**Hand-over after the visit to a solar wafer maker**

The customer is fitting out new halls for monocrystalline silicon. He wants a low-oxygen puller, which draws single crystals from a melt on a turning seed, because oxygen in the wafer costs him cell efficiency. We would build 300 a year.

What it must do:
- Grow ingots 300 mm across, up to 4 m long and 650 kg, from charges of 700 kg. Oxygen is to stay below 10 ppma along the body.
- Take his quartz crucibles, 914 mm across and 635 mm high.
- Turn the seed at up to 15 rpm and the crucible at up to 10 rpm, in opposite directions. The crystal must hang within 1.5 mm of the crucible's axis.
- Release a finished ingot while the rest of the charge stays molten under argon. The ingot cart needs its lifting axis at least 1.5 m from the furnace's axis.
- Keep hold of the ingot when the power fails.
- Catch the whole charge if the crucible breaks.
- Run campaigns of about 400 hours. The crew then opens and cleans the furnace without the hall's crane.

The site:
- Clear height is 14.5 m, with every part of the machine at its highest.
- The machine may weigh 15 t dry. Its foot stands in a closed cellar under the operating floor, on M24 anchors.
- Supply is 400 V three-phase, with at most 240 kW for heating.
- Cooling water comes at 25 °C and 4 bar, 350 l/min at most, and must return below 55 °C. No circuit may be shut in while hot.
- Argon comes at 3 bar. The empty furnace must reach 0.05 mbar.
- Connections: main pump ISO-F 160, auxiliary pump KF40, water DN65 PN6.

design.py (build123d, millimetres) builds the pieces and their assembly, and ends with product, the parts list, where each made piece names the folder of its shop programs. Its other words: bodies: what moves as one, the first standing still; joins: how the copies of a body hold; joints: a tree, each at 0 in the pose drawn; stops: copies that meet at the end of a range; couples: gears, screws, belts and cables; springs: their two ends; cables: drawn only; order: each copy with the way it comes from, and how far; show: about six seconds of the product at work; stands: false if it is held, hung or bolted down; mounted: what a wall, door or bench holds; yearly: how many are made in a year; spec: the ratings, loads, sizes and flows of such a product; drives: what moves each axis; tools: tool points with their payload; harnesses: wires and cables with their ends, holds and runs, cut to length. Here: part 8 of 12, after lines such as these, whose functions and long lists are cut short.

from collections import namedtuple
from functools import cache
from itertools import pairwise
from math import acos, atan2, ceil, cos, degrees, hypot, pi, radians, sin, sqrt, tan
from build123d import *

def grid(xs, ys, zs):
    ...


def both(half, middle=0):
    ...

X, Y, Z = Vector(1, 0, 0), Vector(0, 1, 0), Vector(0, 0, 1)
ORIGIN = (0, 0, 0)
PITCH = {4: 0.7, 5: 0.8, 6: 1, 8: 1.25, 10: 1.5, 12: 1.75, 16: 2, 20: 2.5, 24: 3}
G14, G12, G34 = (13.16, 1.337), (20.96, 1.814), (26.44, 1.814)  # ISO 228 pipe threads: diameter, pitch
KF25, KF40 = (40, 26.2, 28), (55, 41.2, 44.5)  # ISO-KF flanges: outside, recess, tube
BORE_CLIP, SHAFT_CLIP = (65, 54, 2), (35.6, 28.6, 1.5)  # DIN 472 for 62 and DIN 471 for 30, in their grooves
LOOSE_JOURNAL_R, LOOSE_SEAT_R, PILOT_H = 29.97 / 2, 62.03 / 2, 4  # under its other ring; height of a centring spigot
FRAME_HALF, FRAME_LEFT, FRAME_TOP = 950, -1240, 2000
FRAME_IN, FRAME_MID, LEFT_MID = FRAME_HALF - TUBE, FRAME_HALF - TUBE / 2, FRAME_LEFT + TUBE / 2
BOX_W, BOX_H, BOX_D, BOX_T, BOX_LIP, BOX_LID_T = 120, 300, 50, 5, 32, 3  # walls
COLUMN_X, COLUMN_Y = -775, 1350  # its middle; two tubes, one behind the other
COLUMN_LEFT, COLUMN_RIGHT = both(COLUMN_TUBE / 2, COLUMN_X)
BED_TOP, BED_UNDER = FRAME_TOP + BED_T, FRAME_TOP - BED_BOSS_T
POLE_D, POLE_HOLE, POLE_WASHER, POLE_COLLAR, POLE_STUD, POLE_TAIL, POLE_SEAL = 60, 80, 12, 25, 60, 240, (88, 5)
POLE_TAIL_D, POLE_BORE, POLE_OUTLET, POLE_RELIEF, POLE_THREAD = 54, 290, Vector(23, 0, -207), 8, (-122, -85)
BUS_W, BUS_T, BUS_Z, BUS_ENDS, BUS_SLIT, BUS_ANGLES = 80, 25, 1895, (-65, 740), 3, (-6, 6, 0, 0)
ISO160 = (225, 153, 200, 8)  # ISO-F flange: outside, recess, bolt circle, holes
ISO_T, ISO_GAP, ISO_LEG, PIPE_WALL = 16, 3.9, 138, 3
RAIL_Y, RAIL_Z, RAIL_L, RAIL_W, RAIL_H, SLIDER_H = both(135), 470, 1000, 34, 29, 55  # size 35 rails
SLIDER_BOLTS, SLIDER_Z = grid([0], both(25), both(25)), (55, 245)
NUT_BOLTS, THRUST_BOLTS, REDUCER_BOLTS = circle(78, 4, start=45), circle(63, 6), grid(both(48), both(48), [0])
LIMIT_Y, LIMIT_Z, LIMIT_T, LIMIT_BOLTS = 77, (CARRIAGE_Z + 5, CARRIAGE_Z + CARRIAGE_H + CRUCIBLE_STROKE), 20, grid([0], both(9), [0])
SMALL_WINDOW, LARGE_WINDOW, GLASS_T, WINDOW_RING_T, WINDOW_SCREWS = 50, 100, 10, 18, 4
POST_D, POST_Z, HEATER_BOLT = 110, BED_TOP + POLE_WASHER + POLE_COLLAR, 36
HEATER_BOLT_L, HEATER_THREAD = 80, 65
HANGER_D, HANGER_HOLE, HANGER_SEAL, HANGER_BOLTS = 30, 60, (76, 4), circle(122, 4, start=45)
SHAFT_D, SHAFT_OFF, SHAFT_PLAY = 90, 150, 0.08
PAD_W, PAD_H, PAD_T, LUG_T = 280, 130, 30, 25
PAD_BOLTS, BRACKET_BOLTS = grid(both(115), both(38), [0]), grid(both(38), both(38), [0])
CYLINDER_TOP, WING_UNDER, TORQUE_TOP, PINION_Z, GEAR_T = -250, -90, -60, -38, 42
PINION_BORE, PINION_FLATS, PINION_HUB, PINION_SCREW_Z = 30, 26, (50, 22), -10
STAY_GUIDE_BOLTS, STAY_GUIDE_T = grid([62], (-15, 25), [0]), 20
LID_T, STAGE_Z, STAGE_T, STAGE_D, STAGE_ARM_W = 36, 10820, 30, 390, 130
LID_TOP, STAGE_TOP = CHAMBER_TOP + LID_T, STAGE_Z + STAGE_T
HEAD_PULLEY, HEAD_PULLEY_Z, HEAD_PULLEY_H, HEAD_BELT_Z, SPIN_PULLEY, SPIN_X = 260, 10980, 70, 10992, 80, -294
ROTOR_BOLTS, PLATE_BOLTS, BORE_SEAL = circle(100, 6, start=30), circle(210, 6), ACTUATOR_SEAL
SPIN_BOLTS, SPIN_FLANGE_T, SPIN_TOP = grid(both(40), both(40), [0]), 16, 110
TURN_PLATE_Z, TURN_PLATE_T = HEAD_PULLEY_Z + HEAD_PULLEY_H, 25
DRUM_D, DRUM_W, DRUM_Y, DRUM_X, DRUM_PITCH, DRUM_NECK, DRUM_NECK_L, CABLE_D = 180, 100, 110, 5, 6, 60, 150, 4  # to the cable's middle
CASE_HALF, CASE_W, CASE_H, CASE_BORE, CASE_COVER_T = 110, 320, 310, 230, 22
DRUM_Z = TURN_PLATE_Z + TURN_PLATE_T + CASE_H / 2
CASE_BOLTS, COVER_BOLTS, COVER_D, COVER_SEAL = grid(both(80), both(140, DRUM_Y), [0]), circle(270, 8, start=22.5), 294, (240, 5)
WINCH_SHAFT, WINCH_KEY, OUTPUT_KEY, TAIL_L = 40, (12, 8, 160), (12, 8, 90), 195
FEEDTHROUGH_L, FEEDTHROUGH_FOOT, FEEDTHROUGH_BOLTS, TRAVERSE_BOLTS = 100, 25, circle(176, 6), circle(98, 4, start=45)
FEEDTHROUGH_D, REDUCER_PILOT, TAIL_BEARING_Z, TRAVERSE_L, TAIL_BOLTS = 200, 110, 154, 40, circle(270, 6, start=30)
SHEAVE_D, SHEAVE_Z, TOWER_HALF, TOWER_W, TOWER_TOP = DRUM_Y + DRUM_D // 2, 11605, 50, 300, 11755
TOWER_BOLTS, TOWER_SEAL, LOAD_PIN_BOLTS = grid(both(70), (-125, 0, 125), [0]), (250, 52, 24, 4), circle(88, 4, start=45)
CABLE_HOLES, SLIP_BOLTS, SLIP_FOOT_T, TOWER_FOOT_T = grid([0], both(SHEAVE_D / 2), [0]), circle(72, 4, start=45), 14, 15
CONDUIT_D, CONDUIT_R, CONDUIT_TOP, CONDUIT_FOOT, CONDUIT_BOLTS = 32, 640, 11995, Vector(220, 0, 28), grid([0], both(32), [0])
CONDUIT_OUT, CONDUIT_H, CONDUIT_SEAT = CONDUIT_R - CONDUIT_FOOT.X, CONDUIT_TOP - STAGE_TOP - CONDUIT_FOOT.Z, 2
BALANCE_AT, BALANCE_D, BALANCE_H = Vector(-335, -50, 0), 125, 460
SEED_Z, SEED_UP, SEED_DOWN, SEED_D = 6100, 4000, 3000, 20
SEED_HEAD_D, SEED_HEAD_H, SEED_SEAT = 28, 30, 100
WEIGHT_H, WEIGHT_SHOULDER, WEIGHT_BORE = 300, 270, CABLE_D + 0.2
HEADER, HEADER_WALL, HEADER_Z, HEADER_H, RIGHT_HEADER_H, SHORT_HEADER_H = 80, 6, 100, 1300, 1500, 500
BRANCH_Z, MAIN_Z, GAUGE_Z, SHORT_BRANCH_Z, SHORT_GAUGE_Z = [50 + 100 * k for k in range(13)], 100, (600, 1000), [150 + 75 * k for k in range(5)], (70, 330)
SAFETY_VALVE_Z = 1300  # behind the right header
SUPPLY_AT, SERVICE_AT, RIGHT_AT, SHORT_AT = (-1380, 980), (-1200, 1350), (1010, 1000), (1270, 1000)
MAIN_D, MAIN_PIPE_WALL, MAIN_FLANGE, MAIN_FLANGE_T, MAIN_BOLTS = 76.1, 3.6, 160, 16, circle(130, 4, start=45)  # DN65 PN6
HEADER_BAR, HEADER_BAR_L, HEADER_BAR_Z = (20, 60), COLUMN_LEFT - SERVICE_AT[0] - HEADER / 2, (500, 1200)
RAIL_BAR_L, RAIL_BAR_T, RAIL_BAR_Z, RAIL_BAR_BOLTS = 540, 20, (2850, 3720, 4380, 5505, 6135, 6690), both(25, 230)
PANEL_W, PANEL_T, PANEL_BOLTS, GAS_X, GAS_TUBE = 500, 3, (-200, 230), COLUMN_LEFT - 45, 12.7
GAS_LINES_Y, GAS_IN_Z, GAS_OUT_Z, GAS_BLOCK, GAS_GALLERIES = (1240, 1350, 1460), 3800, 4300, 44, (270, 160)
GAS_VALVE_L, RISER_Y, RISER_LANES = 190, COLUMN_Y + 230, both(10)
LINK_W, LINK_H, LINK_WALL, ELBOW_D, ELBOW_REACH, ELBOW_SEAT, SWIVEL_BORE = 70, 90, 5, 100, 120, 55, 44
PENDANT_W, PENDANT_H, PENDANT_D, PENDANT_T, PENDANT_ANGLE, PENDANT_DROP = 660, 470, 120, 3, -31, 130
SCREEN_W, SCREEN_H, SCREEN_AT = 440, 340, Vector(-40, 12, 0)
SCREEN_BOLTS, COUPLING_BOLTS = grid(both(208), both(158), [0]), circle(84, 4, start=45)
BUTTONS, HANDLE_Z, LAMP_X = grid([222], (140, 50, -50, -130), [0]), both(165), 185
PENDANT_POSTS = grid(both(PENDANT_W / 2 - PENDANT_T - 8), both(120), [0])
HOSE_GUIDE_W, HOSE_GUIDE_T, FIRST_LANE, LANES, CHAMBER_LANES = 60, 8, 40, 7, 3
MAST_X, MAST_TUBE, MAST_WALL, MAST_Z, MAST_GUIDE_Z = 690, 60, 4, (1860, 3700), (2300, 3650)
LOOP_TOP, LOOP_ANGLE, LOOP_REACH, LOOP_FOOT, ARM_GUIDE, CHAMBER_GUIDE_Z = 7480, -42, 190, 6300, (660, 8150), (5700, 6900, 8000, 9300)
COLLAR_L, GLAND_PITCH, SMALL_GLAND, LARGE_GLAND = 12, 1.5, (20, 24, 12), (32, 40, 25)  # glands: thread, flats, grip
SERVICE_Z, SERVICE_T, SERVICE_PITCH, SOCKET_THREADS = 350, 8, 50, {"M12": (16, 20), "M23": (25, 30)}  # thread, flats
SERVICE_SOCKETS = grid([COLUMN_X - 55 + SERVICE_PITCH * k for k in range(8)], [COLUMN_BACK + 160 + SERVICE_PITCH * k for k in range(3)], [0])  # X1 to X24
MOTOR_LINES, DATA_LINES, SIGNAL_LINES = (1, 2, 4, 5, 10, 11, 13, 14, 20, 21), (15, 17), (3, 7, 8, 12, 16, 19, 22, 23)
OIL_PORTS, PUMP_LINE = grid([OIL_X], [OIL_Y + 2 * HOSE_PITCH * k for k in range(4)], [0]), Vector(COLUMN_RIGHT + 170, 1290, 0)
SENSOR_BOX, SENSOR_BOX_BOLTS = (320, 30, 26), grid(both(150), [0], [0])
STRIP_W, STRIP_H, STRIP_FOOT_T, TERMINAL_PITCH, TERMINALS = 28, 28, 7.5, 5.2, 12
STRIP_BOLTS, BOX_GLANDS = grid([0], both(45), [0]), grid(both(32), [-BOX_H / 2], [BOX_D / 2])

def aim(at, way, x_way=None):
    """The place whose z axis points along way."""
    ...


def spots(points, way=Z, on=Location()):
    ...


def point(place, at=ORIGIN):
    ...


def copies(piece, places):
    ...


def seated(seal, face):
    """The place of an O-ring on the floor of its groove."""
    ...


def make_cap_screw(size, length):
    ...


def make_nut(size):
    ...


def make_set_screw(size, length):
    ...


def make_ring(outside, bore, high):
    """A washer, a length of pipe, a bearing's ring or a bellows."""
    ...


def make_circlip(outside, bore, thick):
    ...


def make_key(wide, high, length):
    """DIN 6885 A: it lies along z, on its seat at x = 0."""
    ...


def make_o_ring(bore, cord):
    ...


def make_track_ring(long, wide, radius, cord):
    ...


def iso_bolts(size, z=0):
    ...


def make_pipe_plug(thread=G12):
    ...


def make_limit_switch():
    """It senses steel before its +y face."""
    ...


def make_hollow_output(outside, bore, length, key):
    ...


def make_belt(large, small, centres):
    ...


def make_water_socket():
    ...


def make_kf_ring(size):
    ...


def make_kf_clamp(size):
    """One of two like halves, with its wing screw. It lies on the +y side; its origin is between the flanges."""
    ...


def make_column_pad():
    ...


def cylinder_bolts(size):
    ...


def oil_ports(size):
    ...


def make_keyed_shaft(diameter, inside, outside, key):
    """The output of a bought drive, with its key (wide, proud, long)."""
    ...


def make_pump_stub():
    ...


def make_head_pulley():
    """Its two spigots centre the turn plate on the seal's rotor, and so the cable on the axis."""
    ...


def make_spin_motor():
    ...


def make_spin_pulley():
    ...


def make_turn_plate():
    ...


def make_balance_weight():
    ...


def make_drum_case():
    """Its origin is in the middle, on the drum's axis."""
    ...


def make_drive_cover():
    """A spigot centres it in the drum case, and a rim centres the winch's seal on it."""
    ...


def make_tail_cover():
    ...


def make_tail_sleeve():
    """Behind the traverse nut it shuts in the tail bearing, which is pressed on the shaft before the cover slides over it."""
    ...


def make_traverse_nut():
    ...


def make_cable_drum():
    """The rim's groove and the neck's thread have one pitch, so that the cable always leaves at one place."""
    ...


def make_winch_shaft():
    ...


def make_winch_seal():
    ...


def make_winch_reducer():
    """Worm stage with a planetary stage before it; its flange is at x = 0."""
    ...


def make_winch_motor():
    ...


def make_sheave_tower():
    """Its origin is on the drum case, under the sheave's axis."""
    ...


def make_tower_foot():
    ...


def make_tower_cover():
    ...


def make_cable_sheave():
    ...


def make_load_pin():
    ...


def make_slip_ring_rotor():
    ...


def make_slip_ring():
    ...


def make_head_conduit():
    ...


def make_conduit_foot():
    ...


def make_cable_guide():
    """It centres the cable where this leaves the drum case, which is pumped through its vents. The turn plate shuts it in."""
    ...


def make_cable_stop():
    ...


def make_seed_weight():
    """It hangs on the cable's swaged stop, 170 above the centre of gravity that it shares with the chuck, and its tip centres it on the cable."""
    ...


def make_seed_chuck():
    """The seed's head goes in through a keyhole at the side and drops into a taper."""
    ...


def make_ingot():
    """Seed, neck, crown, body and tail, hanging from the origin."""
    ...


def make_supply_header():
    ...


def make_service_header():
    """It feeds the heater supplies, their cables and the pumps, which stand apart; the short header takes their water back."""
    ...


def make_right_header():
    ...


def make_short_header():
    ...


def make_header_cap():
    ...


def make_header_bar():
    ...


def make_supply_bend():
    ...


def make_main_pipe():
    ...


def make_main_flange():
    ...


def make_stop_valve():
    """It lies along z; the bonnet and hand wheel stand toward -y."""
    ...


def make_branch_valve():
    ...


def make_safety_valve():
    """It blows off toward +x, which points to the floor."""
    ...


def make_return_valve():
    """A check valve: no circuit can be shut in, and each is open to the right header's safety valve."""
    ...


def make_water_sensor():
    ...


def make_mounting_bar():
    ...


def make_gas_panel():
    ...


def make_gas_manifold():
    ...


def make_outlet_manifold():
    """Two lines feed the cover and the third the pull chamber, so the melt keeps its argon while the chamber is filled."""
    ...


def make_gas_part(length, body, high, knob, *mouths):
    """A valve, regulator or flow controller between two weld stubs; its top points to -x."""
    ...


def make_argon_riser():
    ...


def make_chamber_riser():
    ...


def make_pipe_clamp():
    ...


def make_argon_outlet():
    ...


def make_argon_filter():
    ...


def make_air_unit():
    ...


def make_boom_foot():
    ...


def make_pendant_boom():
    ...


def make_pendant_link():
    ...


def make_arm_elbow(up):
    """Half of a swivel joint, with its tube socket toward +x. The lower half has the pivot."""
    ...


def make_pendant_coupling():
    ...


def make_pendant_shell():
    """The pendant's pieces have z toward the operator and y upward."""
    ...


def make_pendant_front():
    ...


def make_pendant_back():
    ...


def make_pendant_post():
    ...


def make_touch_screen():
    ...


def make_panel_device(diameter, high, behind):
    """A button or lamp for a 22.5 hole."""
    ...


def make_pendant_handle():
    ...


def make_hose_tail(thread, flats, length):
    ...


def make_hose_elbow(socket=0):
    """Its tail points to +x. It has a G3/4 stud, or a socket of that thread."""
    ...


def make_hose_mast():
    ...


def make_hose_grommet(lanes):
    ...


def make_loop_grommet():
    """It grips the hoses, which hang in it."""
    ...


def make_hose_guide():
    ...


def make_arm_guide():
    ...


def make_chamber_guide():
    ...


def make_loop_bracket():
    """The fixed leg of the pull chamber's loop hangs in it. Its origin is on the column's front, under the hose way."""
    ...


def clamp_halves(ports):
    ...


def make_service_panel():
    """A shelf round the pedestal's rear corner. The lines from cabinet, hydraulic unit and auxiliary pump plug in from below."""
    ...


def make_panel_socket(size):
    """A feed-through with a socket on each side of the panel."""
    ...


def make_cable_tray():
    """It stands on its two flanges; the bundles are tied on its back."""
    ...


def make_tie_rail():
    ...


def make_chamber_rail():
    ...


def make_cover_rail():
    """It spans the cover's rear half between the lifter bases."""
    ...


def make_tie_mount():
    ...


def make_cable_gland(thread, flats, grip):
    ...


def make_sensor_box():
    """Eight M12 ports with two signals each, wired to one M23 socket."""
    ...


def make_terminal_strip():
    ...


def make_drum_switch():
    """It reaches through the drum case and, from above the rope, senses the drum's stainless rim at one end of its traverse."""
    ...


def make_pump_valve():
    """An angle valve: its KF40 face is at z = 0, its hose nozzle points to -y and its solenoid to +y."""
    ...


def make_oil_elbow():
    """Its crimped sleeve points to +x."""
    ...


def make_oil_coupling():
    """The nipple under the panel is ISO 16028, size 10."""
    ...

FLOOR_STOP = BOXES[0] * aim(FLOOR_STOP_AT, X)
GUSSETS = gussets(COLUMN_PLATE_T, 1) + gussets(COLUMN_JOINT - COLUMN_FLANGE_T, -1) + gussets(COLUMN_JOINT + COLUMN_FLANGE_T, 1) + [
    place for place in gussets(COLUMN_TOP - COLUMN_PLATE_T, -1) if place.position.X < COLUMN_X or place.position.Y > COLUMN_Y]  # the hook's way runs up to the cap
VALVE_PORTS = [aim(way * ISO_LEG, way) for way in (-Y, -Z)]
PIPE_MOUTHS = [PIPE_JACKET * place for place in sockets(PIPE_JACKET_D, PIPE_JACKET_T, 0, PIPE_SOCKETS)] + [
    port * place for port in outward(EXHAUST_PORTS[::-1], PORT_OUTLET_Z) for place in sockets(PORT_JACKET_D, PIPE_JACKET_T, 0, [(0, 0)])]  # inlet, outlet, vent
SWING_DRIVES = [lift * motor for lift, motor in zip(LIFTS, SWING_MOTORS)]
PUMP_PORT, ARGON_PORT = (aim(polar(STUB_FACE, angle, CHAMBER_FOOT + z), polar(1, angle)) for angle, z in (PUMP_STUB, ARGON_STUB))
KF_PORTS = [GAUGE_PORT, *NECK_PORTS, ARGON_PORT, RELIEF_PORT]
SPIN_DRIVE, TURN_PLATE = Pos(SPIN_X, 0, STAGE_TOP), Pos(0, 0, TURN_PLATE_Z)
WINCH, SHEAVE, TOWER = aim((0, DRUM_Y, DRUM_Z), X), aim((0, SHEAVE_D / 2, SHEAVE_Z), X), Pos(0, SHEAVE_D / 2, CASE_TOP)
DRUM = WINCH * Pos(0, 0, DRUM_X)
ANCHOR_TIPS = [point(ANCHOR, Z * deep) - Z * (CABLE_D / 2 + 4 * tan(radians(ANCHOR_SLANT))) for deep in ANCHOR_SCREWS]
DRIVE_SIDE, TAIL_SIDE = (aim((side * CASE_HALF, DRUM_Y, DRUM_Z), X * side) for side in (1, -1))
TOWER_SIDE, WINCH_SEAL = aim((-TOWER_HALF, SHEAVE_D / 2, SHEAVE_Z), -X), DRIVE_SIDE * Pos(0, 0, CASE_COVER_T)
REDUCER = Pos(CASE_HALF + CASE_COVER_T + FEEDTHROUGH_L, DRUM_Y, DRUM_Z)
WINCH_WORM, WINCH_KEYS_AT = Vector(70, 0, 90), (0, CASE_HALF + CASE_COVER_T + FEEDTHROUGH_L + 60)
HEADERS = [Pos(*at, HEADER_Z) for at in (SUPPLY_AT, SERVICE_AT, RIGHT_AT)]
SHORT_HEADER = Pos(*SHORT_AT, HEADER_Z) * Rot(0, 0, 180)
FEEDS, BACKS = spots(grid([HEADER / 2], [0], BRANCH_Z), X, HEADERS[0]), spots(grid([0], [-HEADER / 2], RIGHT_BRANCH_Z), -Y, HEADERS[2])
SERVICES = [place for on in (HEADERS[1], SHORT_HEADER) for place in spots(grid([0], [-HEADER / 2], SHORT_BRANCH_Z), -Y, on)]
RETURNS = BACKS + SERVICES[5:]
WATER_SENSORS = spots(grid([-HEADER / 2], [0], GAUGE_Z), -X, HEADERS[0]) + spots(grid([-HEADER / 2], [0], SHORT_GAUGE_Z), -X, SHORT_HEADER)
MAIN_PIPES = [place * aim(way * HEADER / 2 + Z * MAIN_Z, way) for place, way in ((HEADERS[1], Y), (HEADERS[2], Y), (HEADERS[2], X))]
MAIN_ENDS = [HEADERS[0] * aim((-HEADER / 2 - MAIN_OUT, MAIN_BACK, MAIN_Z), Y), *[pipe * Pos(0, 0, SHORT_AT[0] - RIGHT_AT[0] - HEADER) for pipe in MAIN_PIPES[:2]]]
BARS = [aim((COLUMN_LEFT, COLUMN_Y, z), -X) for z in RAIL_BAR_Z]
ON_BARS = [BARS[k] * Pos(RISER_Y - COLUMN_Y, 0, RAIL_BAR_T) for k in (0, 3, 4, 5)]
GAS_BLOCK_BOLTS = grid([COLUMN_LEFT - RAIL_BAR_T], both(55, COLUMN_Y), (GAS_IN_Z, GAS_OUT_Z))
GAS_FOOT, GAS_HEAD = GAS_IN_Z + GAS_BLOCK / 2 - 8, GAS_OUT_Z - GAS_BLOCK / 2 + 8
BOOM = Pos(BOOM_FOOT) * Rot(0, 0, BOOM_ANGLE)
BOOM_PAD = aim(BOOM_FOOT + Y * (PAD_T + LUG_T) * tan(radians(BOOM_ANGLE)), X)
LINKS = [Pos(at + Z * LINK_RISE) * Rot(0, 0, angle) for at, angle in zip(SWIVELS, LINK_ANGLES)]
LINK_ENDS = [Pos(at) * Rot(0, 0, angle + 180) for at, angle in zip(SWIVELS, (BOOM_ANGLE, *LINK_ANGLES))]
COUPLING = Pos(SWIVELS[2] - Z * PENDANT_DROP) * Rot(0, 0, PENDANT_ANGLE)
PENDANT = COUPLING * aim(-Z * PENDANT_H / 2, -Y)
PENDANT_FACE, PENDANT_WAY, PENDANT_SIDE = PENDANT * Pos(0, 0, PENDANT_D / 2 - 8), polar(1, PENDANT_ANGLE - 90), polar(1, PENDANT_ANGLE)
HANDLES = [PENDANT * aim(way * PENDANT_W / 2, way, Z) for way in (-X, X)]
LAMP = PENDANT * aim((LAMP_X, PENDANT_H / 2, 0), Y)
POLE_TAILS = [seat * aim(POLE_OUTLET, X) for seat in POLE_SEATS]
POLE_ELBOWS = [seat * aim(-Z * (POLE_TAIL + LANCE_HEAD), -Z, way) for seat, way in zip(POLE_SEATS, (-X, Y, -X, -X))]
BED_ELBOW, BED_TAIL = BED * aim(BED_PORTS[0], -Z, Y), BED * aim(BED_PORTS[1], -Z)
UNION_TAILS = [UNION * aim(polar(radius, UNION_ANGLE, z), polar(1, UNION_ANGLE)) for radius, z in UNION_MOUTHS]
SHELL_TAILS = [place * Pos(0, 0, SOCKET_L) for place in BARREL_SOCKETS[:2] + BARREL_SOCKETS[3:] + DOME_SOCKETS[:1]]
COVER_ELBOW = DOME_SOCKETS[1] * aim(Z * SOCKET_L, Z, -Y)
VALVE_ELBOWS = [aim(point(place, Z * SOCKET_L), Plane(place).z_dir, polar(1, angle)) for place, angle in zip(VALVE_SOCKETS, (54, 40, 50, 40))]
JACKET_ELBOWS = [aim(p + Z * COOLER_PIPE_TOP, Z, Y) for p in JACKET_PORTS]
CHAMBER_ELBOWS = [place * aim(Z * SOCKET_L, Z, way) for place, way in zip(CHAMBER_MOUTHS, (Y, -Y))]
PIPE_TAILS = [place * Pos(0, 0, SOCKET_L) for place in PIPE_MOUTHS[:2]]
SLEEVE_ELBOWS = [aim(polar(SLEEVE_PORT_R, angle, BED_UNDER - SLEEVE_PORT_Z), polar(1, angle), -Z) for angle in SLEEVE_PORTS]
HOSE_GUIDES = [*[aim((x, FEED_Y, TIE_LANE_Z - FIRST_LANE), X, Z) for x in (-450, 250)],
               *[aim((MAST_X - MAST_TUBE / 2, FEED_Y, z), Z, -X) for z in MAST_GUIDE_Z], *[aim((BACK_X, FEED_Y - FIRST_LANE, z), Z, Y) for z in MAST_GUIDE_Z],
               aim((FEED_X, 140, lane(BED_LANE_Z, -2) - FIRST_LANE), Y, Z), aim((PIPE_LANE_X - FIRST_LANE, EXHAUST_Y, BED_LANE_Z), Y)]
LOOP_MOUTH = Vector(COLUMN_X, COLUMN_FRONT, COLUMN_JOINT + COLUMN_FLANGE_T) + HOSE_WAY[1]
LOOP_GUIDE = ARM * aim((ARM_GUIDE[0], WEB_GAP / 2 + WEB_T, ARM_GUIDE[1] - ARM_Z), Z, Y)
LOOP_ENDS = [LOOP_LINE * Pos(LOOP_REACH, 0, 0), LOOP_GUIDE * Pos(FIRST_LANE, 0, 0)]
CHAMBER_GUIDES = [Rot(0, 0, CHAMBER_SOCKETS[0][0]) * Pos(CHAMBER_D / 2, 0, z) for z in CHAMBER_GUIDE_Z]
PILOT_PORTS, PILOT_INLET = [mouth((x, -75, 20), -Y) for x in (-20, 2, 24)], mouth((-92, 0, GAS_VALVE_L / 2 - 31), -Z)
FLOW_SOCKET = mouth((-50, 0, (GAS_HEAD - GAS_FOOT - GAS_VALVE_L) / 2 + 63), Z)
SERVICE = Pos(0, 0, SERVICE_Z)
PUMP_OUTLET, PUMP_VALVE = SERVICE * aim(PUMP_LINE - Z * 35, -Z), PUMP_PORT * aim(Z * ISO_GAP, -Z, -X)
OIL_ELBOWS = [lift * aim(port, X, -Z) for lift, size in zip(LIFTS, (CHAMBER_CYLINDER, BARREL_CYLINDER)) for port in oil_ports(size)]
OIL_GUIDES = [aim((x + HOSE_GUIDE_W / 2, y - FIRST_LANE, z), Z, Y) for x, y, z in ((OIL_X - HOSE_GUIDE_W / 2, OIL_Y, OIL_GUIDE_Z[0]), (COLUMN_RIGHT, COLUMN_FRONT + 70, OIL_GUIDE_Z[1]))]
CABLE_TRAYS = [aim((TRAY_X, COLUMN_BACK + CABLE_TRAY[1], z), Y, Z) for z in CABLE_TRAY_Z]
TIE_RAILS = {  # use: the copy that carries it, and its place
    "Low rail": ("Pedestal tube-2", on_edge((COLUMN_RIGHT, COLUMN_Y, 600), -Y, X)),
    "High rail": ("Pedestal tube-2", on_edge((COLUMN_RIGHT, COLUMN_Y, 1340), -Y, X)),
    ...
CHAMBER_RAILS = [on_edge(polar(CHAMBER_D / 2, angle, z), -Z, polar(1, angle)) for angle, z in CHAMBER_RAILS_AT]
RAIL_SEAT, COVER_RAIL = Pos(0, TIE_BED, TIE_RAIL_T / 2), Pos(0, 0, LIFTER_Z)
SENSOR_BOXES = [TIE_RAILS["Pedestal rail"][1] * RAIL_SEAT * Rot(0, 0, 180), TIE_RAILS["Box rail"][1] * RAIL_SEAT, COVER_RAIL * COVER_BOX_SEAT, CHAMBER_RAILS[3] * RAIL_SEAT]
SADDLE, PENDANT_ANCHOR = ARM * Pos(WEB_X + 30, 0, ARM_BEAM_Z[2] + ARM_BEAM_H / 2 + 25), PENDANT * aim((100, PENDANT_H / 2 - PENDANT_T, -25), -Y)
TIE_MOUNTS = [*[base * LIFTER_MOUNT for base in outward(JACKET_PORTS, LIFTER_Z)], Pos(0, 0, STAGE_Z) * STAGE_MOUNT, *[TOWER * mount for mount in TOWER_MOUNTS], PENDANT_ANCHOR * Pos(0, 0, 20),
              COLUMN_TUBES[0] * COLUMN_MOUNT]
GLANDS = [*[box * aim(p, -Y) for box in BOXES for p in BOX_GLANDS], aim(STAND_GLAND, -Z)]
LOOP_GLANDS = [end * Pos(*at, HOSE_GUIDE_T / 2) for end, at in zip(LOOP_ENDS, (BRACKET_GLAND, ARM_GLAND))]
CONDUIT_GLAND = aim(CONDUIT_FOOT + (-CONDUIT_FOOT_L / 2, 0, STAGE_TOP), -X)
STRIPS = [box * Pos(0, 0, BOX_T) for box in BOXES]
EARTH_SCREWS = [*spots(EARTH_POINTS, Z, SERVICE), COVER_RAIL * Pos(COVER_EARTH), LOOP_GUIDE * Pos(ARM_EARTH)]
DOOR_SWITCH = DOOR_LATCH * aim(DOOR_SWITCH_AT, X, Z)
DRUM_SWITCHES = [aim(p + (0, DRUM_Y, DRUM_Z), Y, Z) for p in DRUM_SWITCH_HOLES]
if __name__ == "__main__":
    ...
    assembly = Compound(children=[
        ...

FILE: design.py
        SPIN_DRIVE * make_spin_motor(),  # Spin motor-1
        SPIN_DRIVE * Pos(0, 0, SPIN_TOP) * make_keyed_shaft(25, 50, 82, (8, 3, 50)),  # Spin motor shaft-1
        *copies(make_cap_screw(8, 45), spots([p - Z * STAGE_T for p in SPIN_BOLTS], -Z, SPIN_DRIVE)),  # Cap screw M8x45
        Pos(SPIN_X, 0, HEAD_BELT_Z - 6) * make_spin_pulley(),  # Spin pulley-1
        *copies(make_set_screw(8, 12), [drive * aim((0, -PINION_FLATS / 2 - 12, PINION_Z + PINION_SCREW_Z), -Y) for drive in SWING_DRIVES]),  # Set screw M8x12
        Pos(0, 0, HEAD_BELT_Z) * Rot(0, 0, 180) * make_belt(HEAD_PULLEY, SPIN_PULLEY, -SPIN_X),  # Head belt-1
        Pos(0, 0, HEAD_PULLEY_Z) * make_head_pulley(),  # Head pulley-1
        *copies(make_o_ring(*BORE_SEAL), [seated(BORE_SEAL, face) for face in (aim(Z * HEAD_PULLEY_Z, -Z), TURN_PLATE, TURN_PLATE * Pos(0, 0, TURN_PLATE_T), WINCH_SEAL, SHEAVE * Pos(0, 0, TOWER_HALF))]),  # Seal 56x4
        *copies(make_cap_screw(10, 80), spots([p - Z * 11 for p in ROTOR_BOLTS], Z, TURN_PLATE)),  # Cap screw M10x80
        TURN_PLATE * make_turn_plate(),  # Turn plate-1
        *copies(make_cap_screw(10, 80), spots([p + Z * (HEAD_PULLEY_Z + 11) for p in PLATE_BOLTS], -Z)),  # Cap screw M10x80
        TURN_PLATE * Pos(BALANCE_AT + Z * TURN_PLATE_T) * make_balance_weight(),  # Balance weight-1
        TURN_PLATE * aim(BALANCE_AT, -Z) * make_cap_screw(16, 50),  # Cap screw M16x50-60
        Pos(0, DRUM_Y, DRUM_Z) * make_drum_case(),  # Drum case-1
        *copies(make_cap_screw(10, 35), spots([p + Z * 11 for p in CASE_BOLTS], -Z, TURN_PLATE)),  # Cap screw M10x35
        *copies(make_o_ring(*COVER_SEAL), [seated(COVER_SEAL, face) for face in (TAIL_SIDE, DRIVE_SIDE, TOWER_SIDE)]),  # Seal 240x5
        DRIVE_SIDE * make_drive_cover(),  # Drive cover-1
        TAIL_SIDE * make_tail_cover(),  # Tail cover-1
        *copies(make_cap_screw(8, 35), [face * Pos(p + Z * CASE_COVER_T) for face, bolts in ((TAIL_SIDE, TAIL_BOLTS), (DRIVE_SIDE, COVER_BOLTS)) for p in bolts]),  # Cap screw M8x35
        TAIL_SIDE * make_traverse_nut(),  # Traverse nut-1
        *copies(make_cap_screw(6, 25), spots([p - Z * 10 for p in TRAVERSE_BOLTS], -Z, TAIL_SIDE)),  # Cap screw M6x25
        DRUM * make_cable_drum(),  # Cable drum-1
        *copies(make_set_screw(8, 12), spots([tip - Z * 12 for tip in ANCHOR_TIPS], -Z, DRUM)),  # Set screw M8x12
        WINCH * make_winch_shaft(),  # Winch shaft-1
        *copies(make_key(*WINCH_KEY), [WINCH * Rot(0, 0, side) * Pos((WINCH_SHAFT - SHAFT_PLAY) / 2 - 0.6 * WINCH_KEY[1], 0, WINCH_KEYS_AT[0]) for side in (0, 180)]),  # Feather key
        WINCH * Pos((WINCH_SHAFT - SHAFT_PLAY) / 2 - 0.6 * OUTPUT_KEY[1], 0, WINCH_KEYS_AT[1]) * make_key(*OUTPUT_KEY),  # Output key-1
        *copies(make_ring(62, 40.3, 16), [TAIL_SIDE * Pos(0, 0, TAIL_BEARING_Z), SHEAVE * Pos(0, 0, -8)]),  # Bearing outer ring
        *copies(make_ring(40.2, 30, 16), [TAIL_SIDE * Pos(0, 0, TAIL_BEARING_Z), SHEAVE * Pos(0, 0, -8)]),  # Bearing inner ring
        TAIL_SIDE * Pos(0, 0, TRAVERSE_L) * make_tail_sleeve(),  # Tail sleeve-1
        SHEAVE * Pos(0, 0, -10) * make_circlip(*BORE_CLIP),  # Bore circlip-2
        SHEAVE * Pos(0, 0, -9.5) * make_circlip(*SHAFT_CLIP),  # Shaft circlip-2
        WINCH_SEAL * make_winch_seal(),  # Winch seal-1
        WINCH_SEAL * Pos(0, 0, 1) * make_ring(60, WINCH_SHAFT - 0.04, FEEDTHROUGH_L - 2),  # Winch seal rotor-1
        *copies(make_cap_screw(10, 35), spots([p + Z * FEEDTHROUGH_FOOT for p in FEEDTHROUGH_BOLTS], Z, WINCH_SEAL)),  # Cap screw M10x35
        REDUCER * make_winch_reducer(),  # Winch reducer-1
        REDUCER * aim(WINCH_WORM - Y * 380, -Y) * make_winch_motor(),  # Winch motor-1
        REDUCER * aim(X * 129.5, X) * make_hollow_output(65, WINCH_SHAFT - 0.04, 129, (12, 3.4)),  # Winch output-1
        *copies(make_cap_screw(10, 35), spots([p + Z * (FEEDTHROUGH_L - 15) for p in FEEDTHROUGH_BOLTS], -Z, WINCH_SEAL)),  # Cap screw M10x35
        TOWER * make_sheave_tower(),  # Sheave tower-1
        TOWER * make_tower_foot(),  # Tower foot-1
        seated((0, TOWER_SEAL[3]), TOWER * Rot(0, 0, 90)) * make_track_ring(*TOWER_SEAL),  # Tower seal-1
        *copies(make_cap_screw(8, 35), spots([p + Z * TOWER_FOOT_T for p in TOWER_BOLTS], Z, TOWER)),  # Cap screw M8x35
        TOWER_SIDE * make_tower_cover(),  # Tower cover-1
        *copies(make_cap_screw(8, 25), spots([p + Z * 10 for p in TAIL_BOLTS], Z, TOWER_SIDE)),  # Cap screw M8x25
        SHEAVE * Pos(0, 0, TOWER_HALF) * make_load_pin(),  # Load pin-1
        *copies(make_cap_screw(8, 25), spots([p + Z * (TOWER_HALF + 12) for p in LOAD_PIN_BOLTS], Z, SHEAVE)),  # Cap screw M8x25
        SHEAVE * make_cable_sheave(),  # Cable sheave-1
        Pos(0, 0, TOWER_TOP) * make_slip_ring_rotor(),  # Slip ring rotor-1
        Pos(0, 0, TOWER_TOP) * make_slip_ring(),  # Slip ring-1
        *copies(make_cap_screw(6, 25), spots([p + Z * (TOWER_TOP + SLIP_FOOT_T) for p in SLIP_BOLTS])),  # Cap screw M6x25
        Pos(CONDUIT_FOOT + Z * STAGE_TOP) * make_head_conduit(),  # Head conduit-1
        Pos(CONDUIT_FOOT + Z * STAGE_TOP) * make_conduit_foot(),  # Conduit foot-1
        *copies(make_cap_screw(8, 45), spots([p + CONDUIT_FOOT + Z * (STAGE_TOP + CONDUIT_SEAT) for p in CONDUIT_BOLTS])),  # Cap screw M8x45
        TURN_PLATE * Pos(0, 0, TURN_PLATE_T - PILOT_H) * make_cable_guide(),  # Cable guide-1
        aim(Z * (SEED_Z + WEIGHT_SHOULDER), -Z) * make_cable_stop(),  # Cable stop-1
        Pos(0, 0, SEED_Z) * make_seed_weight(),  # Seed weight-1
        Pos(0, 0, SEED_Z) * make_seed_chuck(),  # Seed chuck-1
        Pos(0, 0, SEED_Z - SEED_SEAT) * make_ingot(),  # Ingot-1

        HEADERS[0] * make_supply_header(),  # Supply header-1
        HEADERS[1] * make_service_header(),  # Service header-1
        HEADERS[2] * make_right_header(),  # Right header-1
        SHORT_HEADER * make_short_header(),  # Short header-1
        *copies(make_header_cap(), [place * Pos(0, 0, z) for place, high in zip(HEADERS + [SHORT_HEADER], (HEADER_H, SHORT_HEADER_H, RIGHT_HEADER_H, SHORT_HEADER_H)) for z in (-HEADER_WALL, high)]),  # Header cap
        *copies(make_header_bar(), [aim((SUPPLY_AT[0] + HEADER / 2 + HEADER_BAR_L, FRAME_HALF, z), Z, Y) for z in HEADER_BAR_Z]),  # Header bar
        *copies(make_header_bar(), [aim((COLUMN_LEFT, SERVICE_AT[1] + HEADER / 2 - HEADER_BAR[0], z), Z, Y) for z in (300, 550)]),  # Header bar
        *copies(make_header_bar(), [Pos(FRAME_HALF, FRAME_IN + 20, z) for z in HEADER_BAR_Z]),  # Header bar
        HEADERS[0] * Pos(-HEADER / 2, 0, MAIN_Z) * make_supply_bend(),  # Supply bend-1
        *copies(make_main_pipe(), MAIN_PIPES),  # Main pipe
        *copies(make_main_flange(), MAIN_ENDS),  # Main flange
        *copies(make_stop_valve(), [end * Pos(0, 0, MAIN_FLANGE_T) for end in MAIN_ENDS[:2]]),  # Stop valve
        *copies(make_cap_screw(12, 60), [place for end in MAIN_ENDS[:2] for place in spots(MAIN_BOLTS, -Z, end)]),  # Cap screw M12x60
        *copies(make_nut(12), [end * Pos(p + Z * 2 * MAIN_FLANGE_T) for end in MAIN_ENDS[:2] for p in MAIN_BOLTS]),  # Main nut

        *copies(make_branch_valve(), FEEDS + SERVICES[:5]),  # Branch valve
        *copies(make_return_valve(), RETURNS),  # Return valve
        *copies(make_water_sensor(), WATER_SENSORS),  # Water sensor
        HEADERS[2] * aim((0, HEADER / 2, SAFETY_VALVE_Z), Y, -Z) * make_safety_valve(),  # Safety valve-1
        *copies(make_mounting_bar(), BARS),  # Mounting bar
        BARS[1] * Pos(0, 0, RAIL_BAR_T) * make_gas_panel(),  # Gas panel-1
        *copies(make_cap_screw(6, 12), [bar * Pos(x, 0, RAIL_BAR_T + PANEL_T) for bar in BARS[1:3] for x in PANEL_BOLTS]),  # Cap screw M6x12
        Pos(GAS_X, COLUMN_Y, GAS_IN_Z) * make_gas_manifold(),  # Gas manifold-1
        Pos(GAS_X, COLUMN_Y, GAS_OUT_Z) * make_outlet_manifold(),  # Outlet manifold-1
        *copies(make_pipe_plug(), spots(grid([GAS_X], [COLUMN_Y - 150], (GAS_IN_Z, GAS_OUT_Z)), -Y)),  # Pipe plug
        *copies(make_cap_screw(6, 12), spots(GAS_BLOCK_BOLTS, X)),  # Cap screw M6x12
        Pos(GAS_X, COLUMN_Y, GAS_IN_Z - GAS_BLOCK / 2 + 8 - 130) * make_gas_part(130, 70, 110, 75),  # Argon regulator-1
        *copies(make_gas_part(GAS_VALVE_L, 70, 115, 62, PILOT_INLET), [Pos(GAS_X, y, GAS_FOOT) for y in GAS_LINES_Y]),  # Argon valve
        *copies(make_gas_part(GAS_HEAD - GAS_FOOT - GAS_VALVE_L, 150, 70, 0, FLOW_SOCKET), [Pos(GAS_X, y, GAS_FOOT + GAS_VALVE_L) for y in GAS_LINES_Y]),  # Flow controller
        Pos(GAS_X, GAS_LINES_Y[1], GAS_OUT_Z + GAS_BLOCK / 2 - 8) * make_argon_riser(),  # Argon riser-1
        Pos(GAS_X, GAS_LINES_Y[2], GAS_OUT_Z + GAS_BLOCK / 2 - 8) * make_chamber_riser(),  # Chamber riser-1
        ON_BARS[0] * make_air_unit(),  # Air unit-1
        *copies(make_pipe_clamp(), ON_BARS[1:3]),  # Pipe clamp
        ON_BARS[3] * make_argon_outlet(),  # Argon outlet-1
        ON_BARS[3] * aim((-170, 115, 38), Y) * make_argon_filter(),  # Argon filter-1
        *copies(make_cap_screw(8, 45), [place * Pos(x, 0, 31) for place in ON_BARS for x in both(25)]),  # Cap screw M8x45
        BOOM_PAD * make_column_pad(),  # Column pad-7
        BOOM_PAD * Pos(0, 0, PAD_T) * make_boom_foot(),  # Boom foot-1
        *copies(make_cap_screw(16, 50), [BOOM_PAD * Pos(p + Z * (PAD_T + LUG_T)) for p in PAD_BOLTS]),  # Cap screw M16x50
        BOOM * make_pendant_boom(),  # Pendant boom-1
        *copies(make_pendant_link(), [link * Pos(ELBOW_SEAT, 0, 0) for link in LINKS]),  # Pendant link
        *copies(make_arm_elbow(1), LINK_ENDS[:2]),  # Lower elbow
        *copies(make_arm_elbow(-1), LINKS + LINK_ENDS[2:]),  # Upper elbow
        *copies(make_set_screw(8, 12), [place * aim((90, 0, -LINK_H / 2 - 12), -Z) for place in (LINK_ENDS[0], LINKS[0], LINK_ENDS[1], LINKS[1], LINK_ENDS[2])]),  # Set screw M8x12
        COUPLING * make_pendant_coupling(),  # Pendant coupling-1
        PENDANT * make_pendant_shell(),  # Pendant shell-1
        PENDANT_FACE * make_pendant_front(),  # Pendant front-1
        PENDANT * Pos(0, 0, -PENDANT_D / 2) * make_pendant_back(),  # Pendant back-1
        *copies(make_pendant_post(), spots([p + Z * (PENDANT_T - PENDANT_D / 2) for p in PENDANT_POSTS], Z, PENDANT)),  # Pendant post
        *copies(make_cap_screw(6, 12), spots([p - Z * PENDANT_T for p in COUPLING_BOLTS], -Z, COUPLING)),  # Cap screw M6x12
        *copies(make_cap_screw(6, 12), [place for handle in HANDLES for place in spots(grid([0], HANDLE_Z, [-PENDANT_T]), -Z, handle)]),  # Cap screw M6x12
        *copies(make_cap_screw(6, 12), spots([p - Z * PENDANT_D / 2 for p in PENDANT_POSTS], -Z, PENDANT)),  # Cap screw M6x12
        *copies(make_pendant_handle(), HANDLES),  # Pendant handle
        PENDANT_FACE * Pos(SCREEN_AT) * make_touch_screen(),  # Touch screen-1
        *copies(make_cap_screw(6, 12), spots([SCREEN_AT + p - Z * PENDANT_T for p in SCREEN_BOLTS], -Z, PENDANT_FACE)),  # Cap screw M6x12
        *copies(make_panel_device(36, 12, 45), [PENDANT_FACE * Pos(p) for p in BUTTONS[:3]]),  # Push button
        *copies(make_panel_device(40, 30, 45), [PENDANT_FACE * Pos(BUTTONS[3]), FLOOR_STOP]),  # Stop button
        LAMP * make_panel_device(80, 135, 20),  # Signal lamp-1
        *copies(make_ring(30, 22, 6), spots([p - Z * PENDANT_T for p in BUTTONS], -Z, PENDANT_FACE) + [LAMP * aim(-Z * PENDANT_T, -Z), FLOOR_STOP * aim(-Z * BOX_T, -Z)]),  # Device nut

        *copies(make_water_socket(), PIPE_MOUTHS),  # Water socket
        *copies(make_hose_tail(G12, 27, 10), POLE_TAILS),  # Electrode tail
        *copies(make_hose_tail(G34, 32, 12), [*SHELL_TAILS, *UNION_TAILS, BED_TAIL, *PIPE_TAILS]),  # Hose tail
        *copies(make_hose_elbow(), [*POLE_ELBOWS, BED_ELBOW, *VALVE_ELBOWS, *CHAMBER_ELBOWS, COVER_ELBOW, *SLEEVE_ELBOWS]),  # Hose elbow
        *copies(make_hose_elbow(HANGER_D), JACKET_ELBOWS),  # Cooler elbow
        Pos(MAST_X, FRAME_HALF + MAST_TUBE / 2, MAST_Z[0]) * make_hose_mast(),  # Hose mast-1
        *copies(make_hose_guide(), HOSE_GUIDES),  # Hose guide
        Pos(LOOP_MOUTH.X, LOOP_MOUTH.Y, LOOP_TOP) * make_loop_bracket(),  # Loop bracket-1
        LOOP_GUIDE * make_arm_guide(),  # Arm guide-1
        *copies(make_chamber_guide(), CHAMBER_GUIDES),  # Chamber guide
        *copies(make_hose_grommet(LANES), HOSE_GUIDES + OIL_GUIDES),  # Hose grommet
        *copies(make_hose_grommet(CHAMBER_LANES), CHAMBER_GUIDES),  # Chamber grommet
        *copies(make_loop_grommet(), LOOP_ENDS),  # Loop grommet

        SERVICE * make_service_panel(),  # Service panel-1
        *copies(make_panel_socket("M23"), spots([SERVICE_SOCKETS[k - 1] for k in MOTOR_LINES], Z, SERVICE)),  # Motor socket
        *copies(make_panel_socket("M23"), spots([SERVICE_SOCKETS[k - 1] for k in SIGNAL_LINES], Z, SERVICE)),  # Signal socket
        *copies(make_panel_socket("M12"), spots([SERVICE_SOCKETS[k - 1] for k in DATA_LINES], Z, SERVICE)),  # Data socket
        *copies(make_cap_screw(6, 12), EARTH_SCREWS),  # Cap screw M6x12
        *copies(make_cable_tray(), CABLE_TRAYS),  # Cable tray
        *copies(make_tie_rail(), [place for _, place in TIE_RAILS.values()]),  # Tie rail
        *copies(make_chamber_rail(), CHAMBER_RAILS),  # Chamber rail
        COVER_RAIL * make_cover_rail(),  # Cover rail-1
        PENDANT_ANCHOR * make_pendant_post(),  # Pendant post-5
        *copies(make_tie_mount(), TIE_MOUNTS),  # Tie mount
        *copies(make_cable_gland(*SMALL_GLAND), GLANDS),  # Cable gland
        *copies(make_cable_gland(*LARGE_GLAND), [*LOOP_GLANDS, CONDUIT_GLAND]),  # Loop gland
        *copies(make_terminal_strip(), STRIPS),  # Terminal strip
        *copies(make_cap_screw(6, 12), [strip * Pos(p + Z * STRIP_FOOT_T) for strip in STRIPS for p in STRIP_BOLTS]),  # Cap screw M6x12
        DOOR_SWITCH * make_limit_switch(),  # Proximity switch-7
        *copies(make_cap_screw(4, 30), spots([p + X * LIMIT_T for p in LIMIT_BOLTS], X, DOOR_SWITCH)),  # Cap screw M4x30
        *copies(make_sensor_box(), SENSOR_BOXES),  # Sensor box
        *copies(make_cap_screw(4, 30), [box * Pos(p + Z * SENSOR_BOX[2]) for box in SENSOR_BOXES for p in SENSOR_BOX_BOLTS]),  # Cap screw M4x30
        *copies(make_drum_switch(), DRUM_SWITCHES),  # Drum switch
        PUMP_PORT * make_kf_ring(KF40),  # Pump ring-1
        *copies(make_kf_clamp(KF40), clamp_halves([PUMP_PORT])),  # Pump clamp
        PUMP_VALVE * make_pump_valve(),  # Pump valve-1
        PUMP_OUTLET * make_pump_stub(),  # Pump stub-2
        *copies(make_oil_elbow(), OIL_ELBOWS),  # Oil elbow
        *copies(make_oil_coupling(), spots(OIL_PORTS, Z, SERVICE)),  # Oil coupling
        *copies(make_hose_guide(), OIL_GUIDES),  # Hose guide
    ])


# ---- The product ----
S235, S355, C45, CRMO, BRONZE = "mild steel S235", "structural steel S355", "steel C45", "alloy steel 42CrMo4", "bronze CuSn12"
SS304, SS316, ALUMINIUM, GRAPHITE, QUARTZ = "stainless steel 304L", "stainless steel 316L", "aluminium 6061-T6", "graphite", "quartz glass"
FELT = "ceramic fibre board"  # the class of stock that it is cut as; what is ordered is its grade
FELT_GRADE = "rigid carbon felt board, graphitised and halogen-purified, ash under 20 ppm, for 2200 C in vacuum; no oxide fibre"
BLACK, GREY, SILVER, BRIGHT = "#161616 paint", "#b2b2b0 paint", "#c9ccd4 paint", "stainless steel"
CARBON, FELT_GREY, BLACKENED = "#3a3a3c plastic", "#55534f plastic", "blackened steel"


def made(material, finish, **more):
    return {"material": material, "finish": finish, **more}


def standard(name, **more):
    return {"bought": name, **more}


def unit(name, grams, finish=BRIGHT, material="steel", threads=(), **more):
    return {"bought": name, "grams": grams, "finish": finish, "material": material, **({"threads": list(threads)} if threads else {}), **more}


def o_ring(seal):
    return standard(f"ORING {seal[0]}x{seal[1]}", material="rubber FKM")


def threads(points, way, size, length, pitch=None, male=False):
    return [{"male": male, "d": size, "pitch": pitch or PITCH[size], "from": list(Vector(p)), "to": list(Vector(p) + way * length)} for p in points]


def panel_device(name, grams, finish):
    return unit(name, grams, finish, "PA6", threads([ORIGIN], -Z, 22, 15, 1, True))


def panel_socket(size, rating, grams):
    return unit(f"panel feed-through connector {size}, {rating}", grams, material="brass", threads=threads([ORIGIN], -Z, SOCKET_THREADS[size][0], SERVICE_T + 4, 1.5, True))


def cylinder_threads(size):
    return threads([p + Z * CYLINDER_TOP for p in STAY_GUIDE_BOLTS], -Z, 10, 20) + threads(cylinder_bolts(size), -Y, 16, 28) + threads(oil_ports(size), -X, G12[0], 14, G12[1])


def post_threads(top):
    return threads([ORIGIN], Z, POLE_D, POLE_STUD + 4, 4) + threads([Z * (top - POST_Z)], -Z, HEATER_BOLT, HEATER_THREAD, 4)


def water(inlet, outlet):
    """A cooling circuit between two fittings."""
    return {"of": "water", "bar": 4, "in": point(inlet, Z * -5), "out": point(outlet, Z * -5), "bore": 4}


def numbered(parts):
    """Each piece or use, with the names of its copies."""
    for name, (uses, _) in parts.items():
        before = 0
        for use, count in uses.items() if isinstance(uses, dict) else [(name, uses)]:
            yield use, [f"{name}-{before + k}" for k in range(1, count + 1)]
            before += count


def some(name, first, last):
    return COPIES[name][first - 1:last]


def one(name):
    use, _, number = name.rpartition("-")
    return COPIES[use][int(number) - 1] if use in COPIES else name


def each(*names):
    """All copies of these pieces or uses; a name with a number stands for one of them."""
    return [copy for name in names for copy in COPIES.get(name) or [one(name)]]


def join(how, these, *those):
    """Joins the copies of one piece to those of the others, shared out in their order."""
    first, second = each(*these) if isinstance(these, list) else each(these), each(*those)
    most = max(len(first), len(second))
    return [[first[k * len(first) // most], second[k * len(second) // most], how] for k in range(most)]


def put(way, travel, *names, **more):
    return {"put": each(*names), "from": list(way), "travel": travel, **more}


def by_way_of(moves, *names):
    """Several straight moves, from its place outward."""
    return {"put": each(*names), "path": [list(move) for move in moves]}


def raised(height, *names):
    """These are slid up their way for a step."""
    return dict.fromkeys(each(*names), [0, 0, height])


def one_by_one(way, travel, *names):
    return [put(way, travel, copy) for copy in each(*names)]


def along_axes(places, travel, *names):
    """Each copy comes in along the z axis of its own place."""
    return [put(Plane(place).z_dir, travel, copy) for place, copy in zip(places, each(*names))]


def glaze(size, k, way):
    """The steps that fit the k-th window of that size."""
    return [*one_by_one(way, 50, f"{size} window seal-{2 * k - 1}", f"{size} window-{k}", f"{size} window seal-{2 * k}", f"{size} window ring-{k}"),
            put(way, 50, *some(f"{size} window screw", WINDOW_SCREWS * (k - 1) + 1, WINDOW_SCREWS * k))]


def clamp_on(k, name, ports=KF_PORTS, size="Port", room=30):
    """The steps that fit a unit to the k-th of these KF ports."""
    port = Plane(ports[k - 1])
    return [*one_by_one(port.z_dir, 15, f"{size} ring-{k}", name), put(port.y_dir, room, f"{size} clamp-{2 * k - 1}"), put(-port.y_dir, room, f"{size} clamp-{2 * k}")]


def rails_on(*carriers):
    """The steps that weld their tie rails to these pieces."""
    return [put(Plane(place).y_dir, 40, use) for use, (carrier, place) in TIE_RAILS.items() if carrier.startswith(carriers)]


def box_on(k):
    """The steps that fit the k-th sensor box."""
    way = Plane(SENSOR_BOXES[k - 1]).z_dir
    return [put(way, 50, f"Sensor box-{k}"), put(way, 50, *some("Sensor box screw", 2 * k - 1, 2 * k))]


def from_behind(way, *names):
    """A step inside the pendant, through its open back."""
    return by_way_of([way * 25, PENDANT_WAY * -120], *names)


def group(name, first, *steps):
    return {"group": name, "steps": [{"put": each(*first) if isinstance(first, list) else each(first)}, *steps]}


# Name: (copies, what it is)
# Screws are class 8.8, or A4-70 on the vessel; those of the pull head, the carriage and the swing drives, and all set screws outside the vacuum, go in with threadlocker.
PARTS_LIST = {
    # Frame and column
    "Foot plate": (3, made(S235, BLACK)),
    "Foot": (3, made(S235, BLACK)),
    "Long beam": (3, made(S235, BLACK)),
    "Front beam": (1, made(S235, BLACK)),
    "Tube cap": (11, made(S235, BLACK)),
    "Side rail": (4, made(S235, BLACK)),
    "Rear stub": (1, made(S235, BLACK)),
    "Inner rail": (2, made(S235, BLACK)),
    "Frame leg": (4, made(S235, BLACK)),
    "Knee brace": (3, made(S235, BLACK)),
    "Outrigger brace": (1, made(S235, BLACK)),
    "Side diagonal": (2, made(S235, BLACK)),
    "Rear brace": (2, made(S235, BLACK)),
    "Rear tie": (1, made(S235, BLACK)),
    "Corner plate": (4, made(S235, BLACK)),
    "Jack boss": (3, made(S235, BLACK)),
    "Levelling foot": (3, unit("levelling foot M20 x 80, pad 80", 750, threads=threads([(0, 0, 34)], Z, 20, 81, male=True))),
    "Stop box": (1, made(S235, "#5a5a5c paint")),
    "Terminal box": (1, made(S235, "#5a5a5c paint")),
    "Terminal lid": (2, made(S235, "#5a5a5c paint")),
    "Pedestal base": (1, made(S235, BLACK)),
    "Pedestal tube": (2, made(S235, BLACK)),
    "Pedestal flange": (1, made(S235, BLACK)),
    "Pedestal tie": (2, made(S235, BLACK)),
    "Column flange": (1, made(S235, BLACK)),
    "Column tube": (2, made(S235, BLACK)),
    "Column cap": (1, made(S235, BLACK)),
    "Column gusset": (len(GUSSETS), made(S235, BLACK)),
    # Base plate, electrodes and exhaust
    "Base plate": (1, made(SS316, BRIGHT)),
    "Electrode bush": (4, made("PTFE", "white plastic")),
    "Electrode seal": (8, o_ring(POLE_SEAL)),
    "Electrode": (4, made("copper", "copper", threads=threads([Z * (POLE_COLLAR + POLE_RELIEF)], Z, POLE_D, POLE_STUD - POLE_RELIEF, 4, True) + threads([Z * POLE_THREAD[0]], Z, POLE_D, POLE_THREAD[1] - POLE_THREAD[0], 2, True))),
    "Electrode washer": (4, made("G10 laminate", "#b9b36a plastic")),
    "Electrode nut": (4, unit("lock nut KM12, M60 x 2", 170, threads=threads([ORIGIN], Z, POLE_D, 11, 2))),
    "Lance plug": (4, made(SS304, BRIGHT)),
    "Lance tube": (4, made(SS304, BRIGHT)),
    "Bus bar": (4, made("copper", "#8a2a1e paint")),  # insulated with epoxy, but for its bore and palm
    "Bus insulator": (4, unit("standoff insulator 40 x 60, M10, 1 kV", 170, "#8a2a1e plastic", "bakelite", threads([ORIGIN], Z, 10, 18) + threads([Z * (BED_UNDER - BUS_Z - BUS_T)], Z, 10, 15, male=True))),
    "Cross pipe": (1, made(SS304, BRIGHT)),
    "Pipe jacket": (1, made(SS304, BRIGHT)),
    "Port pipe": (2, made(SS304, BRIGHT)),
    "Port jacket": (2, made(SS304, BRIGHT)),
    "Jacket link": (1, made(SS304, BRIGHT)),
    "Branch pipe": (1, made(SS304, BRIGHT)),
    "Down pipe": (1, made(SS304, BRIGHT)),
    "Exhaust flange": (5, made(SS304, BRIGHT)),
    "Cleanout flange": (2, made(SS304, BRIGHT)),
    "Cleanout blank": (2, made(SS304, BRIGHT)),
    "Exhaust ring": (6, unit("ISO160 centring ring with FKM O-ring", 110, material="aluminium")),
    "Exhaust valve": (1, unit("angle valve ISO-F 160, air to open, spring to shut, 24 V pilot", 28000, material=SS304, threads=[t for face in VALVE_PORTS for t in threads([point(face, p) for p in iso_bolts(ISO160)], -Plane(face).z_dir, 10, ISO_T)])),
    "Throttle valve": (1, unit("wafer butterfly control valve ISO-F 160, 24 V 40 W", 9000, material=SS304)),
    "Exhaust elbow": (1, unit("long elbow ISO-F 160, one flange tapped", 10500, material=SS304, threads=threads(iso_bolts(ISO160), -Z, 10, ISO_T))),
    # Crucible drive
    "Drive stand": (1, made(S235, SILVER)),
    "Stand head": (1, made(S235, SILVER)),
    "Stand foot": (1, made(S235, SILVER)),
    "Rail plate": (1, made(S235, SILVER)),
    "Stand strut": (1, made(S235, SILVER)),
    "Strut lug": (1, made(S235, BLACK)),
    "Guide rail": (2, unit("linear ball guide 35 x 1000, two blocks with wipers", 6300)),
    "End buffer": (4, unit("rubber buffer 25 x 30 with stud M6", 28, "black rubber", "rubber", threads([ORIGIN], -Z, 6, 10, male=True))),
    "Guide block": (4, unit("linear ball guide 35 x 1000, two blocks with wipers", 1450, threads=threads([p + X * SLIDER_H for p in SLIDER_BOLTS], -X, 8, 12))),
    "Carriage back": (2, made(S235, SILVER)),
    "Carriage skirt": (1, made(S235, SILVER)),
    "Carriage web": (1, made(S235, SILVER)),
    "Carriage top": (1, made(S235, SILVER)),
    "Carriage floor": (1, made(S235, SILVER)),
    "Ball screw": (1, unit("ball screw 40 x 10 with flanged nut", 10500, threads=threads([ORIGIN], -Z, 30, 20, 1.5, True))),
    "Ball nut": (1, unit("ball screw 40 x 10 with flanged nut", 1600)),
    "Screw bearing": (1, unit("axial angular ball bearing 30 x 80 x 28, flanged", 560)),
    "Screw bearing ring": (1, unit("axial angular ball bearing 30 x 80 x 28, flanged", 170)),
    "Screw steady": (1, made(ALUMINIUM, "aluminium")),
    "Bearing outer ring": (5, unit("cylindrical roller bearing NUP 206 C3, 30 x 62 x 16", 140)),  # 36 kN static; the sheave's carries 16 kN
    "Bearing inner ring": (5, unit("cylindrical roller bearing NUP 206 C3, 30 x 62 x 16", 80)),
    "Bore circlip": (2, unit("circlip DIN 472, 62 x 2", 12, material="spring steel", flexible=True)),
    "Shaft circlip": (2, unit("circlip DIN 471, 30 x 1.5", 4, material="spring steel", flexible=True)),
    "Crucible lift motor": (1, unit("servo motor 400 V 750 W with brake and worm reducer 60:1", 9500, BLACK, threads=threads(REDUCER_BOLTS, -Z, 8, 23))),
    "Crucible lift output": (1, unit("servo motor 400 V 750 W with brake and worm reducer 60:1", 1500)),
    "Crucible seal": (1, unit("magnetic-fluid rotary seal with bearings, bore 100", 36000, material=SS304)),
    "Crucible seal rotor": (1, unit("magnetic-fluid rotary seal with bearings, bore 100", 13000, material=SS304)),
